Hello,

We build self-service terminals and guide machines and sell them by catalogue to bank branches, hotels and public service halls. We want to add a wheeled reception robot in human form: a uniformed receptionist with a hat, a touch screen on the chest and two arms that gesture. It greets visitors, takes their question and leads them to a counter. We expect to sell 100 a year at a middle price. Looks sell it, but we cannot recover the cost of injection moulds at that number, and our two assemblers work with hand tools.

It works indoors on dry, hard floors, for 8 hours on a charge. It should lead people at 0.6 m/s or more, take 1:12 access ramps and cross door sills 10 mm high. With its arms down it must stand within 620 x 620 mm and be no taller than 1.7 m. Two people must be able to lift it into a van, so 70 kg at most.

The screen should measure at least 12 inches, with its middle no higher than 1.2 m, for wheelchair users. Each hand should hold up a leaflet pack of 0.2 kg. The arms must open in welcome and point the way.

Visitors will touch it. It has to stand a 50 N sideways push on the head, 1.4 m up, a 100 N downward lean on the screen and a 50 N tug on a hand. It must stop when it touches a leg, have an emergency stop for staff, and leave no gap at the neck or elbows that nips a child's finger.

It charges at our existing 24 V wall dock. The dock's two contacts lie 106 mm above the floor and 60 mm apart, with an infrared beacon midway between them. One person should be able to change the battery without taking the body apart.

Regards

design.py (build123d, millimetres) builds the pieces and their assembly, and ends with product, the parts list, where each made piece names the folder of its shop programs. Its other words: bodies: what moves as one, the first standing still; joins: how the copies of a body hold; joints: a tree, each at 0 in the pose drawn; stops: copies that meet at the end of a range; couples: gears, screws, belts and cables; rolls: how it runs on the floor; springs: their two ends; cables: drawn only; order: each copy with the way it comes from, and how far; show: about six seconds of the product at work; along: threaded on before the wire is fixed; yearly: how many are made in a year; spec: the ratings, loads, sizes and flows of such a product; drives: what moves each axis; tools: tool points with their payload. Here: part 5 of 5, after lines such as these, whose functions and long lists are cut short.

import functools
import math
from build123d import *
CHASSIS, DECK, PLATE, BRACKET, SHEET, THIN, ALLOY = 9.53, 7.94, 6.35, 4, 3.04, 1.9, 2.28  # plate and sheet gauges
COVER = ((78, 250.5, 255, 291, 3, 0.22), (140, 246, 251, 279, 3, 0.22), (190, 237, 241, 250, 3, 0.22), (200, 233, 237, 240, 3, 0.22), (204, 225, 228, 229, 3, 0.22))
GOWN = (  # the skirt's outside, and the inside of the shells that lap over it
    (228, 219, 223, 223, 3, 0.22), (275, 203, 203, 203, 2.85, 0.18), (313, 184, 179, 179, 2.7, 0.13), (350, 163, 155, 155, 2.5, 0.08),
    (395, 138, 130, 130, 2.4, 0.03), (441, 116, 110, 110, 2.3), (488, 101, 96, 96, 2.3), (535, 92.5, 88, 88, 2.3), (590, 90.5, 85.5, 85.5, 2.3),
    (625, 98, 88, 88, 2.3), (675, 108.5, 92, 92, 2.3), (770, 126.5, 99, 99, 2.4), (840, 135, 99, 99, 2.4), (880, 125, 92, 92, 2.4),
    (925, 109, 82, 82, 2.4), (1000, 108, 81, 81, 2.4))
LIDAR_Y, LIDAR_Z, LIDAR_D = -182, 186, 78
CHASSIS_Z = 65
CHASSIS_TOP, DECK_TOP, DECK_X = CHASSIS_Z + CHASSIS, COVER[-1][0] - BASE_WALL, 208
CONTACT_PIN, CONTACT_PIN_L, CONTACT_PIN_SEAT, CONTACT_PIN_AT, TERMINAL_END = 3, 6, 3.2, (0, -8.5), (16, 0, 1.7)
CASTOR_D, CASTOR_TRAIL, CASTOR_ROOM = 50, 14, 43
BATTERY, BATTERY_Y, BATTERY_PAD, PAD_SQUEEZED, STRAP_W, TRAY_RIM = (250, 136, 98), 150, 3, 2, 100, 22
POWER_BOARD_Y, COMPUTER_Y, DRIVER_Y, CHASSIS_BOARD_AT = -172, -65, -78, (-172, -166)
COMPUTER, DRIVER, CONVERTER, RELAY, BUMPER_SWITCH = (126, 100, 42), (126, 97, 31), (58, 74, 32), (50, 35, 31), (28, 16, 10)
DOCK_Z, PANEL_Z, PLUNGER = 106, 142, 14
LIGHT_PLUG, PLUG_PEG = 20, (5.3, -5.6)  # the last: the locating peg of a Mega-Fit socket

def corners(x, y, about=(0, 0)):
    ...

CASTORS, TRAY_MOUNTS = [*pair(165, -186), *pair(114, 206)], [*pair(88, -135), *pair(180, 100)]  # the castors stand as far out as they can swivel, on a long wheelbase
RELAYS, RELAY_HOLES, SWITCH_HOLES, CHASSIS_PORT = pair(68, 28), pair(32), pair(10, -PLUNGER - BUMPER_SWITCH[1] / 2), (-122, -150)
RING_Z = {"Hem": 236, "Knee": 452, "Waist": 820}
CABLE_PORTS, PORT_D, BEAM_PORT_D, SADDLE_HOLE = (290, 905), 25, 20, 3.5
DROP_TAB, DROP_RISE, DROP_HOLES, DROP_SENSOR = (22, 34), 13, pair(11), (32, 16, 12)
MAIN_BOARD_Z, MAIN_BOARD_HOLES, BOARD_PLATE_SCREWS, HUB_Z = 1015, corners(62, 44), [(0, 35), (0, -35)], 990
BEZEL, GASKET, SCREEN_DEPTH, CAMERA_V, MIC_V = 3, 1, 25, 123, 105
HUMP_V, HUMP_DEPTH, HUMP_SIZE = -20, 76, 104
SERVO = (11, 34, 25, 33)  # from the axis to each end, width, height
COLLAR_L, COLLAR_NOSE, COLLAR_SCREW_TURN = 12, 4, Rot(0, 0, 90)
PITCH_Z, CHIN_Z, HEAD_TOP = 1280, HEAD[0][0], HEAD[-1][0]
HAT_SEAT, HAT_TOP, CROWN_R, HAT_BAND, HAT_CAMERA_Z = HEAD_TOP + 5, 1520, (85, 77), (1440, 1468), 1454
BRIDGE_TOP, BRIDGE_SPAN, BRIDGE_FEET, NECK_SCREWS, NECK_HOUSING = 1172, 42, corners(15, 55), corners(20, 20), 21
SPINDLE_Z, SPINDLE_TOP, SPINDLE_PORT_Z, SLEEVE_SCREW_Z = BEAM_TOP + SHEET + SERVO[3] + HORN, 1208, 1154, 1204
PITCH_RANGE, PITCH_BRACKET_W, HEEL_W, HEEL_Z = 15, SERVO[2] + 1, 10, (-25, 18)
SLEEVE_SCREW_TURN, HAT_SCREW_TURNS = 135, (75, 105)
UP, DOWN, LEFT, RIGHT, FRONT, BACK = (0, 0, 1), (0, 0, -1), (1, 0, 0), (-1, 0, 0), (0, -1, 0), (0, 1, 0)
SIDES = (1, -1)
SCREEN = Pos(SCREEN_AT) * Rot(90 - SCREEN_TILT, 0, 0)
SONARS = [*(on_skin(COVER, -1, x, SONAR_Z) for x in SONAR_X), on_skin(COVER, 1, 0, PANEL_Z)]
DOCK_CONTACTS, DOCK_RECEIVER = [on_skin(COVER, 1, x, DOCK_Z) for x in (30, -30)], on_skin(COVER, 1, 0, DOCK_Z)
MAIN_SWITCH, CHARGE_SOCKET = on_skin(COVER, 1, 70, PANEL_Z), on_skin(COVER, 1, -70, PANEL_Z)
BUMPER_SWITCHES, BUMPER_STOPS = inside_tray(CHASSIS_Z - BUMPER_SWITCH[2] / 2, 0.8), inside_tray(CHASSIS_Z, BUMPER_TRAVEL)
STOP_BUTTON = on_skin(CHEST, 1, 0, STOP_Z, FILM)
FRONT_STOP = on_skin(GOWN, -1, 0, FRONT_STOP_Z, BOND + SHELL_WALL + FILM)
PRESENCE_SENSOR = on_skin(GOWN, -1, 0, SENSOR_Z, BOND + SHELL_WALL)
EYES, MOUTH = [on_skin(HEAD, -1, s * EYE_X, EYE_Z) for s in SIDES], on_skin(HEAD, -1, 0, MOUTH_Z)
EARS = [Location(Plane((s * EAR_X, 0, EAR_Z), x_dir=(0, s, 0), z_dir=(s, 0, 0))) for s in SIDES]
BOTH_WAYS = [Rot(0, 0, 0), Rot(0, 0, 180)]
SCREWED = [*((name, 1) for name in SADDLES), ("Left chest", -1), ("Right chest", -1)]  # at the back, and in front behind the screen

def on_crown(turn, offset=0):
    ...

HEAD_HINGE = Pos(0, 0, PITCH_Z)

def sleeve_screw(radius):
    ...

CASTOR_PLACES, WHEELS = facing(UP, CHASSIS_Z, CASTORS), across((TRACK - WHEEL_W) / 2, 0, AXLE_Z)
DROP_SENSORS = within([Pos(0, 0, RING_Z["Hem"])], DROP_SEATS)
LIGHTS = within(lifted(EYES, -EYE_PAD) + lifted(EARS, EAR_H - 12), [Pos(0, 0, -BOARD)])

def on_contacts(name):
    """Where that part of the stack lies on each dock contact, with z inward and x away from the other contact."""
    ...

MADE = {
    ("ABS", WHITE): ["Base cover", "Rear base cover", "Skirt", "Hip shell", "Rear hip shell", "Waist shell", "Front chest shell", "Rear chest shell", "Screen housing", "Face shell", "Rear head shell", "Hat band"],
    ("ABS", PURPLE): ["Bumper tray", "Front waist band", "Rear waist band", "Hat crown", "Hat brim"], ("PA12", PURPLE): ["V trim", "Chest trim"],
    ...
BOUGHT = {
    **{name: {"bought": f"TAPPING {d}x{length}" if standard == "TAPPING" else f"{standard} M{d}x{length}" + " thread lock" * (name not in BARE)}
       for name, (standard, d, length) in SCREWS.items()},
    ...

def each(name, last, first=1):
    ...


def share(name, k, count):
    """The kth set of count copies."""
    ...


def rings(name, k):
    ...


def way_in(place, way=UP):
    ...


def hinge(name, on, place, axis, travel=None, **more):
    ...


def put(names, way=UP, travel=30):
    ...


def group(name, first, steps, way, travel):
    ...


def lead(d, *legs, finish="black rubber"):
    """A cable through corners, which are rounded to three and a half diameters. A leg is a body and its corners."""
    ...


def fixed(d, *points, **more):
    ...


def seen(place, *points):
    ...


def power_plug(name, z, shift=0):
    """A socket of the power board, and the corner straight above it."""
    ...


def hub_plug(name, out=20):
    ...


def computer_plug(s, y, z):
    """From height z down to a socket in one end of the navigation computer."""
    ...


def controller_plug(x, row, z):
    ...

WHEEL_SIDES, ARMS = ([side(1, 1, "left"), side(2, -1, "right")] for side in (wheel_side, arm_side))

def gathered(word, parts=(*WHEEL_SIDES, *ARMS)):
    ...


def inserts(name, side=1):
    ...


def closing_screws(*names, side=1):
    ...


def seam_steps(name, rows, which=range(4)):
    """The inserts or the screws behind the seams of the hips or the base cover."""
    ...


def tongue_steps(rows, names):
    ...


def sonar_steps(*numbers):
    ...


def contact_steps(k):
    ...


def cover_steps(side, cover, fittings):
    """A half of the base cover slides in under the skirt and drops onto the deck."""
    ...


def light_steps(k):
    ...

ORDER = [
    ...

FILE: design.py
    *group("shoulder girdle", "Shoulder beam-1", [
        put(each("Beam grommet", 4)), *gathered("shoulder"),
        *group("yaw drive", "Yaw servo plate-1", [put(["Joint servo-3", "Servo horn-3"]), put(each("Yaw servo screw", 4), DOWN)], UP, 60), put(each("Yaw plate screw", 2), UP, 60),
        put(each("Left chest saddle", 2) + each("Right chest saddle", 2), DOWN), put(each("Saddle screw", 20, 13)),
        *(step for name, side in SCREWED[3:] for step in inserts(name, side)),
        *group("screen mount", "Screen bracket-1", [put(each("Clinch nut", 4), way_in(SCREEN, DOWN))], DOWN, 30), put(each("Bracket screw", 4), DOWN)], UP, 120),
    put(each("Beam screw", 4), UP, 70), put(each("Bridge shim", 4)),
    *group("neck unit", "Neck housing-1", [
        put(rings("Neck", 1), DOWN), put("Neck spindle-1", UP, 60), put("Neck spacer-1", DOWN, 50), put(rings("Neck", 2), DOWN, 40), put("Neck bridge-1", DOWN, 40),
        put(each("Neck housing screw", 4), DOWN, 80), *group("pinned neck collar", "Neck collar-1", [put("Neck stop pin-1")], DOWN, 70),
        put("Set screw-3", way_in(COLLAR_SCREW_TURN, FRONT))], UP, 60),
    put(each("Horn screw", 24, 21), UP, 80), {"put": ["Neck cable bush-1"], "path": [[0, -14, 0], [32, 0, 0], [0, 0, 80]]}, put(each("Bridge screw", 4)),
    put(each("Pitch bracket", 2)), put(each("Neck screw", 4), UP, 60), put(["Joint servo-6", "Servo horn-6"]), put(each("Neck screw", 8, 5), RIGHT), put(each("Neck screw", 12, 9), LEFT),
    put("Neck sleeve-1", UP, 100), put("Sleeve screw-1", way_in(sleeve_screw(0)[0])),
    *group("front bodice", "Front waist band-1", [
        put(["Hip shell-1", "Waist shell-1"], BACK, 120), *tongue_steps(GOWN, each("Seam strip", 2)),
        put("Emergency stop button-2", way_in(FRONT_STOP)), put("Stop button nut-2", way_in(FRONT_STOP, DOWN))], FRONT, 140),
    *group("rear bodice", "Rear waist band-1", [put(["Rear hip shell-1", "Waist shell-2"], FRONT, 120)], BACK, 120),
    *closing_screws("Waist"), *seam_steps("Shell screw", GOWN),
    *group("breast", "Front chest shell-1", [put("Chest trim-1", FRONT, 110)], FRONT, 110),
    *group("back", "Rear chest shell-1", [
        put("Chest trim-2", BACK, 110), put("Emergency stop button-1", way_in(STOP_BUTTON)), put("Stop button nut-1", way_in(STOP_BUTTON, DOWN))], BACK, 110),
    *closing_screws("Left chest", "Right chest"), *closing_screws("Left chest", "Right chest", side=-1),
    *gathered("order", ARMS),
    put("Screen housing-1", way_in(SCREEN), 60), put("Screen backing plate-1", way_in(SCREEN), 90), put(each("Screen screw", 4), way_in(SCREEN), 90),
    *group("screen front", "Screen bezel-1", [
        put(names, way_in(SCREEN, DOWN)) for names in ("Display gasket-1", ["Touch display-1", "Depth camera-1", "Microphone array-1"], each("Standoff", 22, 19))], way_in(SCREEN), 30),
    put(each("Display screw", 4), way_in(SCREEN, DOWN), 200),
    *group("sleeved head frame", "Head frame-1", [put(each("Horn sleeve", 12, 9), LEFT)], UP, 30), put(each("Horn screw", 12, 9), LEFT), put(rings("Idler", 3), RIGHT), put("Idler screw-3", RIGHT),
    *group("face", "Face shell-1", [
        *(step for k, eye in enumerate(EYES, 1) for step in (put(f"Eye lens-{k}", way_in(eye)), put(f"Pupil-{k}", way_in(eye)), *light_steps(k))), put("Mouth lens-1", way_in(MOUTH)),
        *(step for k, ear in enumerate(EARS, 1) for step in group(f"lit ear {k}", f"Ear-{k}", [put(f"Ear lens-{k}", way_in(ear)), *light_steps(2 + k)], way_in(ear), 30))], FRONT, 80),
    put("Rear head shell-1", BACK, 60), put(each("Head screw", 2), BACK, 60), put("Hat brim-1"), put(each("Head screw", 6, 3)),
    *group("hat", "Hat crown-1", [put("Hat band-1", UP, 90), put("Hat camera-1", way_in(on_crown(270), DOWN))], UP, 50),
    *(put(f"Head screw-{k}", way_in(on_crown(turn))) for k, turn in enumerate(HAT_SCREW_TURNS, 7)),
    {"put": ["Battery-1"], "path": [[0, 0, 11], [0, 230, 0]]},
    {"group": "padded strap", "steps": [{"put": ["Battery strap-1"]}, put("Battery pad-1", DOWN)]}, {"put": ["@padded strap"], "path": [[0, 0, 11], [0, 180, 0]]}, put(each("Base screw", 4, 3)),
    *cover_steps(-1, "Base cover-1", [*sonar_steps(1, 2, 3), *tongue_steps(COVER, ["Left cover lug-1", "Right cover lug-1"])]),
    put(each("Lug screw", 2), LEFT), put(each("Lug screw", 4, 3), RIGHT),
    *cover_steps(1, "Rear base cover-1", [*sonar_steps(4), *contact_steps(1), *contact_steps(2), *(put(name, way_in(place, way)) for *names, place in (
        ("Dock receiver-1", DOCK_RECEIVER), ("Main switch-1", "Switch nut-1", MAIN_SWITCH), ("Charge socket-1", "Socket nut-1", CHARGE_SOCKET)) for name, way in zip(names, (UP, DOWN)))]),
    *seam_steps("Shell screw", COVER)]

# Rails
#   24 V 30 A   battery and 30 A fuse on the power board; single cores of 4 mm2, 4.5 across. Dock contacts and socket charge through diodes and a 7.5 A fuse,
#               on 1 mm2, so they are dead when bare. The chassis controller senses both, and a charger in the socket holds the first stop relay open.
#   24 V 6 A    switched rail, through a soft-start transistor that the main switch turns on with 6 mA: Converter-1, chassis controller and all relay coils.
#   24 V 30 A   drive rail, through two stop relays in series, precharged through 4.7 ohm: wheel driver (4 mm2), and by a 10 A fuse the servo hub (1.5 mm2, 6 across), with 4 A for each shoulder servo (0.5 mm2, 5 across).
#   12 V 20 A   Converter-1, by a 5 A fuse, not cut by the stop: navigation computer, interaction computer, display; 3 A in all.
#   12 V 20 A   Converter-2, from the drive rail on single cores of 1.5 mm2: 5 A slow for each arm, 3 A for the neck, on one bus line a limb with the encoders.
#               Limb leads have FEP cores and a twisted pair: 0.5 mm2 and 4 across down to the elbow, 0.34 mm2 and 3.2 across to wrist, fingers and neck.
#   5 V 2 A     from the computers' USB sockets: lidar, cameras, microphones, presence sensors, eye and ear lights;
#               from the chassis controller: ultrasonic and drop sensors, bumper switches, dock receiver.
# Hub motors (three phases of 1.5 mm2, Hall sensors, encoder): wheel driver, commanded over CAN. Each motor's lead passes a brake relay, which at rest takes the phases off
# the driver and shorts them. The two stop buttons are wired in series: one contact of each opens the coils of the first stop relay and the brake relays, the other the second stop relay and the precharge.
# The controller reads the voltage behind each relay, and enables them again only if neither has stuck.
# So a stop, a blown fuse or a flat battery brakes the wheels without power, and the robot can still be pushed slowly. The servos have no brakes, and there are no fans.
# Sockets of different rails take different plugs. The servos' plugs, 8 across, pass every way; the plugs at the boards are clicked onto their crimped contacts after threading.
(LOW_PORT, HIGH_PORT), RED, YELLOW = CABLE_PORTS, "red rubber", "yellow rubber"
SOCKETS_Y, SOCKETS_LOW, SOCKETS_HIGH = 52, MAIN_BOARD_Z - 49, MAIN_BOARD_Z + 49
LOW_RUN, MID_RUN, HIGH_RUN, OVER_BATTERY, CONVERTER_TOP = 130, 141, 152, 186, CHASSIS_TOP + CONVERTER[2]
UNDER_CHASSIS = CHASSIS_Z - 3  # tied to the plate, clear of the castors
BUMPER_LEADS = (  # corners in plan, and the place in the port
    [(-100, -180), (0, -4.5)], [(120, -146), (90, -154), (-92, -154), (4, -2)], [(-150, -146), (-4.5, 0)],
    [(-60, 150), (-60, -20), (-66, -148), (-92, -150), (4, 2)], [(-50, 110), (-56, -20), (-62, -152), (-92, -152), (0, 0)], [(-70, 110), (-64, -20), (-70, -146), (-92, -147), (0, 4.5)])
CABLES = [
    *(cable for s, finish in zip(SIDES, ("black rubber", RED)) for cable in (
        fixed(4.5, *power_plug("battery", 147 - 3 * s, 3.6 * s), (126, -100, 147 - 3 * s), (126, 60, 147 - 3 * s), (132, 92, 147 - 3 * s), (156, 112, 147 - 3 * s), (156, 150, 147 - 3 * s),
              (BATTERY[0] / 2, 150, 147 - 3 * s), finish=finish),
        fixed(2, *power_plug("switch", HIGH_RUN, 1.25 * s), (36 + 3 * s, -110, HIGH_RUN), (36 + 3 * s, 20, HIGH_RUN), (62 + 3 * s, 70, OVER_BATTERY), (70 + 3 * s, 230, OVER_BATTERY),
              *seen(MAIN_SWITCH, (-3 * s, 0, -48), (-3 * s, 0, -26)), finish=RED),
        fixed(4.5, *power_plug("wheels", 176, 3.6 * s), (3.6 * s - 54, DRIVER_Y - DRIVER[1] / 2, 176), finish=finish))),
    fixed(5, *power_plug("socket", 158), (52, -110, 158), (46, 30, 160), (0, 58, 172), (-66, 66, OVER_BATTERY), (-66, 230, OVER_BATTERY), *seen(CHARGE_SOCKET, (0, 6, -44), (0, 6, -16))),
    *(fixed(2.5, *power_plug("dock", 166, 2 * s), (74 + 2 * s, -140, 166), (100 + 2 * s, -110, 166), (130 + 2 * s, -90, 180), (130 + 2 * s, 0, OVER_BATTERY), (86 + 2 * s, 50, OVER_BATTERY),
            (86 + 2 * s, 228, OVER_BATTERY), (86 + 2 * s, 228, 98 + 2 * s), *seen(place * Pos(TERMINAL_END), (18, 0, 32), (18, 0, 0), (0, 0, 0))) for s, place in zip(SIDES, on_contacts("terminal"))),
    fixed(4.5, *power_plug("control", 114), (-76, -138, 114), *controller_plug(18, 1, 114)[::-1]),
    fixed(3, *controller_plug(12, 1, 176), (-100, -95, 176), (-DRIVER[0] / 2, -95, 176)),
    fixed(3, *controller_plug(6, 1, 124), *computer_plug(-1, -104, 124)),
    fixed(2.5, *seen(SONARS[0], (0, 0, -19), (0, 0, -32)), *controller_plug(-18, -1, 122)[::-1]),
    fixed(2.5, *seen(SONARS[1], (0, 0, -19), (0, 0, -32)), (-100, -222, 130), *controller_plug(0, -1, 122)[::-1]),
    fixed(2.5, *seen(SONARS[2], (0, 0, -19), (0, 0, -40)), (100, -222, 150), (-100, -222, 150), *controller_plug(6, -1, 140)[::-1]),
    *(fixed(2.5, *seen(place, (0, 0, -depth), (0, 0, -40)), (-40, 232, 160 - 4 * k), (-84 - 4 * k, 228, 160 - 4 * k), (-84 - 4 * k, 228, OVER_BATTERY), (-84 - 4 * k, 50, OVER_BATTERY),
            (-150 - 4 * k, -30, OVER_BATTERY), *controller_plug(-6 - 6 * k, -1, 168)[::-1]) for k, (place, depth) in enumerate(((SONARS[3], 19), (DOCK_RECEIVER, 16)))),
    *(fixed(2.5, *seen(place, *((0, -PLUNGER - BUMPER_SWITCH[1] - out, -BUMPER_SWITCH[2] / 2) for out in (0, 16))), *((x, y, UNDER_CHASSIS) for x, y in way),
            *((CHASSIS_PORT[0] + u, CHASSIS_PORT[1] + v, z) for z in (50, 112)), *controller_plug(10 + 2.5 * k, -1, 112)[::-1])
      for k, (place, (*way, (u, v))) in enumerate(zip(BUMPER_SWITCHES, BUMPER_LEADS))),
    *(fixed(2.5, *seen(place, *((i * j * (DROP_SENSOR[0] / 2 + out), 0, -DROP_SENSOR[2] / 2) for out in (0, 16))), (5 * i, 80 * j, LOW_PORT), (5 * i, 17 * j, LOW_PORT),
            (5 * i, 17 * j, 147 + 1.5 * i), (-60, -30 + 2 * j, 147 + 1.5 * i), (-95, -110 + 2 * j, 147 + 1.5 * i), *controller_plug(-12 - 2 * i - 4 * j, 1, 147 + 1.5 * i)[::-1])
      for (i, j), place in zip(corners(1, 1), DROP_SENSORS)),
    fixed(4, (0, LIDAR_Y, LIDAR_Z), (0, LIDAR_Y, 162), (10, -150, 160), (20, -122, 135), *computer_plug(1, -104, 126)),
    fixed(4.5, *power_plug("computers", LOW_RUN), (20, -60, LOW_RUN), (20, 4, LOW_RUN), (20, 4, CONVERTER_TOP), finish=RED),
    fixed(4.5, (30, 36, CONVERTER_TOP), (30, 36, LOW_RUN), *computer_plug(1, -65, LOW_RUN), finish=RED),
    fixed(4.5, (13, 12, CONVERTER_TOP), (13, 12, 840), (6, 16, 870), (6, 16, HIGH_PORT), (6, SOCKETS_Y, HIGH_PORT), (6, SOCKETS_Y, SOCKETS_LOW), finish=RED),
    fixed(4.5, *computer_plug(1, -50, MID_RUN)[::-1], (8, -2, MID_RUN), (8, -2, 840), (0, -2, 870), (0, -2, HIGH_PORT), (0, SOCKETS_Y, HIGH_PORT), (0, SOCKETS_Y, SOCKETS_LOW), finish="blue rubber"),
    fixed(6, *power_plug("servos", MID_RUN), (0, -10, MID_RUN), (0, -10, HIGH_PORT), (0, -66, HIGH_PORT), *hub_plug("supply", 26)[::-1], finish=RED),
    *(fixed(2.5, *seen(Pos(1.5 * s, 0, 0), *power_plug("stop", LOW_RUN), (-6, 10, LOW_RUN), (-6, 10, HIGH_PORT), (-6, 66, HIGH_PORT), (-42, 70, 1060), (-42, 70, 1114 - s)),
            *seen(STOP_BUTTON, (28, -2 * s, -20), (10.8, -2 * s, -20)), finish=YELLOW) for s in SIDES),
    *(fixed(2.5, *seen(Pos(1.6 * s, -3, 0), *power_plug("stop", LOW_RUN + 3), (-14, -1, LOW_RUN + 3), (-14, -1, LOW_PORT + 4), (8, -59, LOW_PORT + 4), (68, -5, 420), (68, -5, 490),
                       (42, -73, 640), (42, -73, 684 + s)), *seen(FRONT_STOP, (28, 3 * s, -20), (10.5, 3 * s, -20)), finish=YELLOW) for s in SIDES),
    *(fixed(3, *seen(Pos(x, 0, z), *hub_plug("converter", 30 + z), (30, -68 - z, 945), (56, -58 - z, 915), (78, -56 - z, 890), (80, -56 - z, 838 - 2 * z), (80, -CONVERTER[1] / 2, 838 - 2 * z)),
            finish=RED if x < 0 else "black rubber") for x, z in corners(2.85, 2.85)),
    fixed(3, *hub_plug("bus"), (-52, -59, 1012), (-52, -10, 1000), (-48, 10, 940), (-48, SOCKETS_Y, 940), (-48, SOCKETS_Y, SOCKETS_LOW)),
    *(fixed(2.5, (s * 40, -50, RING_Z["Waist"] + ALLOY + 60), (s * 40, -50, 900), (s * 40, SOCKETS_Y, 925), (s * 40, SOCKETS_Y, SOCKETS_LOW)) for s in SIDES),
    *(fixed(2.5, *seen(turn * PRESENCE_SENSOR, (0, 0, -16), (0, 0, -36)), (-50, 45 * s, 600), (-80, 8 * s, 780), (-80, 8 * s, 860), (4 * s - 28, SOCKETS_Y + 4, 915), (4 * s - 28, SOCKETS_Y, SOCKETS_LOW))
      for turn, s in zip(BOTH_WAYS, (-1, 1))),
    *(fixed(3, (52, SOCKETS_Y, 1054 + 4 * k), (82, SOCKETS_Y, 1054 + 4 * k), (82, -10, 1054 + 4 * k), (45, -46, 1050 + 4 * k), *seen(SCREEN, (0, v, -100), (0, v, -45), *end))
      for k, (v, end) in enumerate((
          (HUMP_V - 5, [(0, HUMP_V - 5, -17)]), (HUMP_V, [(-10, 28, -19), (-10, 70, -17), (-10, MIC_V, -18), (-10, MIC_V, -7)]),
          (HUMP_V + 5, [(10, 28, -19), (10, 90, -13), (10, CAMERA_V - 7, -13)])))),
    fixed(3.2, *hub_plug("neck", 15), (-58, -50, 1052), (-93, -29, 1080), (-93, -29, 1118), (-40, -30, 1118), (-2, -30, 1120), (0, -SERVO[0], 1120)),
    lead(3.2, ("frame", (6, -SERVO[0], 1130), (6, -30, 1130), (2.5, -30, SPINDLE_PORT_Z)),
         ("neck", (2.5, 0, SPINDLE_PORT_Z), (2.5, 0, PITCH_Z - SERVO[1]))),
    *(lead(2.5, ("frame", (34 + 5 * k, SOCKETS_Y, SOCKETS_HIGH), (34 + 5 * k, SOCKETS_Y, 1075), (40 + 4 * k, 70, 1090), (40 + 4 * k, 70, 1115), (34 + 3 * k, 62, 1160), (31 + 3 * k, -27, 1162), (-2, -28 - 3 * k, 1158)),
           ("neck", (-2, -14, SPINDLE_PORT_Z + 3 * k - 1.5), (-2, 3 - 3 * k, SPINDLE_PORT_Z + 3 * k - 1.5), (-2, 3 - 3 * k, 1218), (4 * k - 2, -16, 1238), (4 * k - 2, -16, 1262)), ("head", *end))
      for k, end in enumerate((
          [(-2, -40, 1300), (0, -45, 1400), (0, -45, HAT_CAMERA_Z - 3), *seen(on_crown(270), (0, 0, -16))],
          [(10, -40, 1300), *seen(LIGHTS[0], (0, -LIGHT_PLUG, -18), (0, -LIGHT_PLUG, 0))]))),

    *(lead(2.5, ("head", *seen(LIGHTS[a], (0, LIGHT_PLUG, 0), (0, LIGHT_PLUG, -16)), *between, *seen(LIGHTS[b], (0, -LIGHT_PLUG, -22), (0, -LIGHT_PLUG, 0))))
      for a, between, b in ((0, [], 2), (2, [(30, -32, 1375)], 1), (1, [], 3))),
    *gathered("cables")]

GLUED = [  # pad and gasket are self-adhesive foam; all else takes acrylic adhesive
    ("Left cover lug-1", "Base cover-1"), ("Right cover lug-1", "Base cover-1"), ("Dock receiver-1", "Rear base cover-1"),
    *(two for k, name in ((1, "Front"), (2, "Rear")) for two in (
        (f"V trim-{k}", "Skirt-1"), (f"Presence sensor-{k}", f"V trim-{k}"), (f"Seam strip-{k}", "Hip shell-1"), (f"Waist shell-{k}", f"{name} waist band-1"),
        (f"Chest trim-{k}", f"{name} chest shell-1"), (f"Eye lens-{k}", "Face shell-1"), (f"Pupil-{k}", f"Eye lens-{k}"), (f"Ear-{k}", "Face shell-1"), (f"Ear lens-{k}", f"Ear-{k}"))),
    ("Hip shell-1", "Front waist band-1"), ("Rear hip shell-1", "Rear waist band-1"),
    *((name, "Screen bezel-1") for name in ("Display gasket-1", "Depth camera-1", "Microphone array-1")), ("Touch display-1", "Display gasket-1"), ("Battery pad-1", "Battery strap-1"),
    ("Mouth lens-1", "Face shell-1"), ("Hat band-1", "Hat crown-1"), ("Hat camera-1", "Hat band-1"), ("Idler bearing outer-3", "Head frame-1")]

product = {
    "name": "Wheeled humanoid reception robot",
    "yearly": 100,
    "pieces": {**{name: {"folder": name.lower().replace(" ", "_"), "material": material, "finish": finish} for (material, finish), names in MADE.items() for name in names}, **BOUGHT},
    "bodies": {
        "frame": ["Chassis plate-1"],
        **{name: names for part in (*WHEEL_SIDES, *ARMS) for name, names in part["bodies"].items()},
        **{f"castor {part} {k}": [f"Castor {part}-{k}"] for k in range(1, 5) for part in ("fork", "wheel")},
        "neck": ["Neck spindle-1", "Neck cable bush-1", "Neck collar-1", "Neck stop pin-1", "Set screw-3", "Servo horn-3", *each("Horn screw", 24, 21), *each("Neck bearing inner", 2), *each("Pitch bracket", 2),
                 *each("Neck screw", 12), "Joint servo-6", "Idler bearing inner-3", "Idler screw-3", "Neck sleeve-1", "Sleeve screw-1"],
        "head": ["Head frame-1", "Servo horn-6", *each("Horn screw", 12, 9), *each("Horn sleeve", 12, 9), "Idler bearing outer-3", "Face shell-1", "Rear head shell-1", *each("Eye lens", 2), *each("Pupil", 2),
                 "Mouth lens-1", *each("Ear", 2), *each("Ear lens", 2), *each("Light board", 4), *each("Light board screw", 8), "Hat brim-1", "Hat crown-1", "Hat band-1",
                 "Hat camera-1", *each("Head screw", 8)]},
    "joins": [
        ["Column-1", "Column foot-1", "weld"], ["Column cap-1", "Column-1", "weld"],  # MIG, all round
        *([*two, "glue"] for two in GLUED),
        *([f"Insert-{2 * k + n}", name, "press"] for n in (1, 2) for k, name in enumerate((  # knurled and melted in
            "Rear hem saddle-1", "Knee saddle-2", "Waist saddle-2", "Left chest saddle-2", "Right chest saddle-2", "Left chest saddle-1", "Right chest saddle-1",
            "Seam strip-1", "Seam strip-2", "Left cover lug-1", "Right cover lug-1"))),
        *([name, "Head frame-1", "press"] for name in each("Horn sleeve", 12, 9)),
        *([name, other, "press"] for k in range(1, 5) for name in share("Transducer sleeve", k, 2) for other in (f"Ultrasonic sensor-{k}", "Base cover-1" if k < 4 else "Rear base cover-1")),
        # All bearing rings named "press" are light transition fits, drawn at the nominal size and located by shoulders and retainers
        *([f"Neck bearing {ring}-{k}", name, "press"] for k in (1, 2) for ring, name in (("outer", "Neck housing-1"), ("inner", "Neck spindle-1"))),
        *([name, "Screen bracket-1", "press"] for name in each("Clinch nut", 4)), *([f"Contact pin-{k}", f"Dock contact-{k}", "press"] for k in (1, 2)),
        ["Neck stop pin-1", "Neck collar-1", "press"], ["Neck cable bush-1", "Neck spindle-1", "glue"], *gathered("joins")],
    "joints": [
        *gathered("joints"),
        *(hinge(f"castor fork {k}", "frame", place * Pos(0, 0, -10), UP) for k, place in enumerate(CASTOR_PLACES, 1)),
        *(hinge(f"castor wheel {k}", f"castor fork {k}", Pos(x, y + CASTOR_TRAIL, CASTOR_D / 2), LEFT) for k, (x, y) in enumerate(CASTORS, 1)),
        hinge("head yaw", "frame", Pos(0, 0, BRIDGE_TOP + 9), UP, [-45, 45], moves="neck"), hinge("head pitch", "neck", HEAD_HINGE, LEFT, [-PITCH_RANGE, PITCH_RANGE], moves="head")],
    "springs": gathered("springs"),
    "stops": gathered("stops"), "couples": gathered("couples"), "tools": gathered("tools"),
    "drives": [
        *gathered("drives"),
        {"joint": "head yaw", "by": ["Joint servo-3", "Servo horn-3"], "rated": 2, "peak": 4.5, "speed": 60},
        {"joint": "head pitch", "by": ["Joint servo-6", "Servo horn-6"], "rated": 2, "peak": 4.5, "speed": 40}],
    "rolls": {"along": list(FRONT), "wheels": [["left wheel", "Tyre-1"], ["right wheel", "Tyre-2"], *([f"castor wheel {k}", f"Castor wheel-{k}"] for k in range(1, 5))]},
    "cables": CABLES,
    "order": ORDER,
    "show": [
        {"move": {"roll": 500, "left arm spread": 20, "right arm spread": 20}, "seconds": 1.3},
        {"move": {"head pitch": 14, "left elbow": 55, "right elbow": 55, "left shoulder": 25, "right shoulder": 25, "left arm roll": -30, "right arm roll": -55}, "seconds": 1.2},
        {"move": {"head pitch": -5, "head yaw": 42, "left arm spread": 40, "left shoulder": 45, "left arm roll": -58, "left elbow": 30, "left wrist": 40, "right fingers": 60}, "seconds": 1.2},
        {"move": {"head yaw": -25, "right shoulder": 82, "right arm spread": 22, "right elbow": 75, "right fingers": 0, "right wrist": 40,
                  "left fingers": 60, "left shoulder": 10, "left arm spread": 20}, "seconds": 1.4},
        {"move": {"right arm roll": -20, "right arm spread": 30, "right wrist": -10}, "seconds": 0.9},
        {"move": {f"{side} {name}": 0 for side in ("left", "right") for name in ("shoulder", "arm roll", "elbow", "wrist", "fingers")} | {"head yaw": 0, "head pitch": 0}, "seconds": 1.9},
        {"move": {"left arm spread": 0, "right arm spread": 0}, "seconds": 0.8}],
    "spec": {"size": [548, 560, HAT_TOP], "grams": 60000, "volts": 24, "watts": 75, "run_hours": 8,
             "loads": [{"on": "Screen housing-1", "newtons": 100, "way": list(DOWN)}, {"on": "Head frame-1", "newtons": 50, "way": list(LEFT), "at": [0, 0, 1400]}]}}
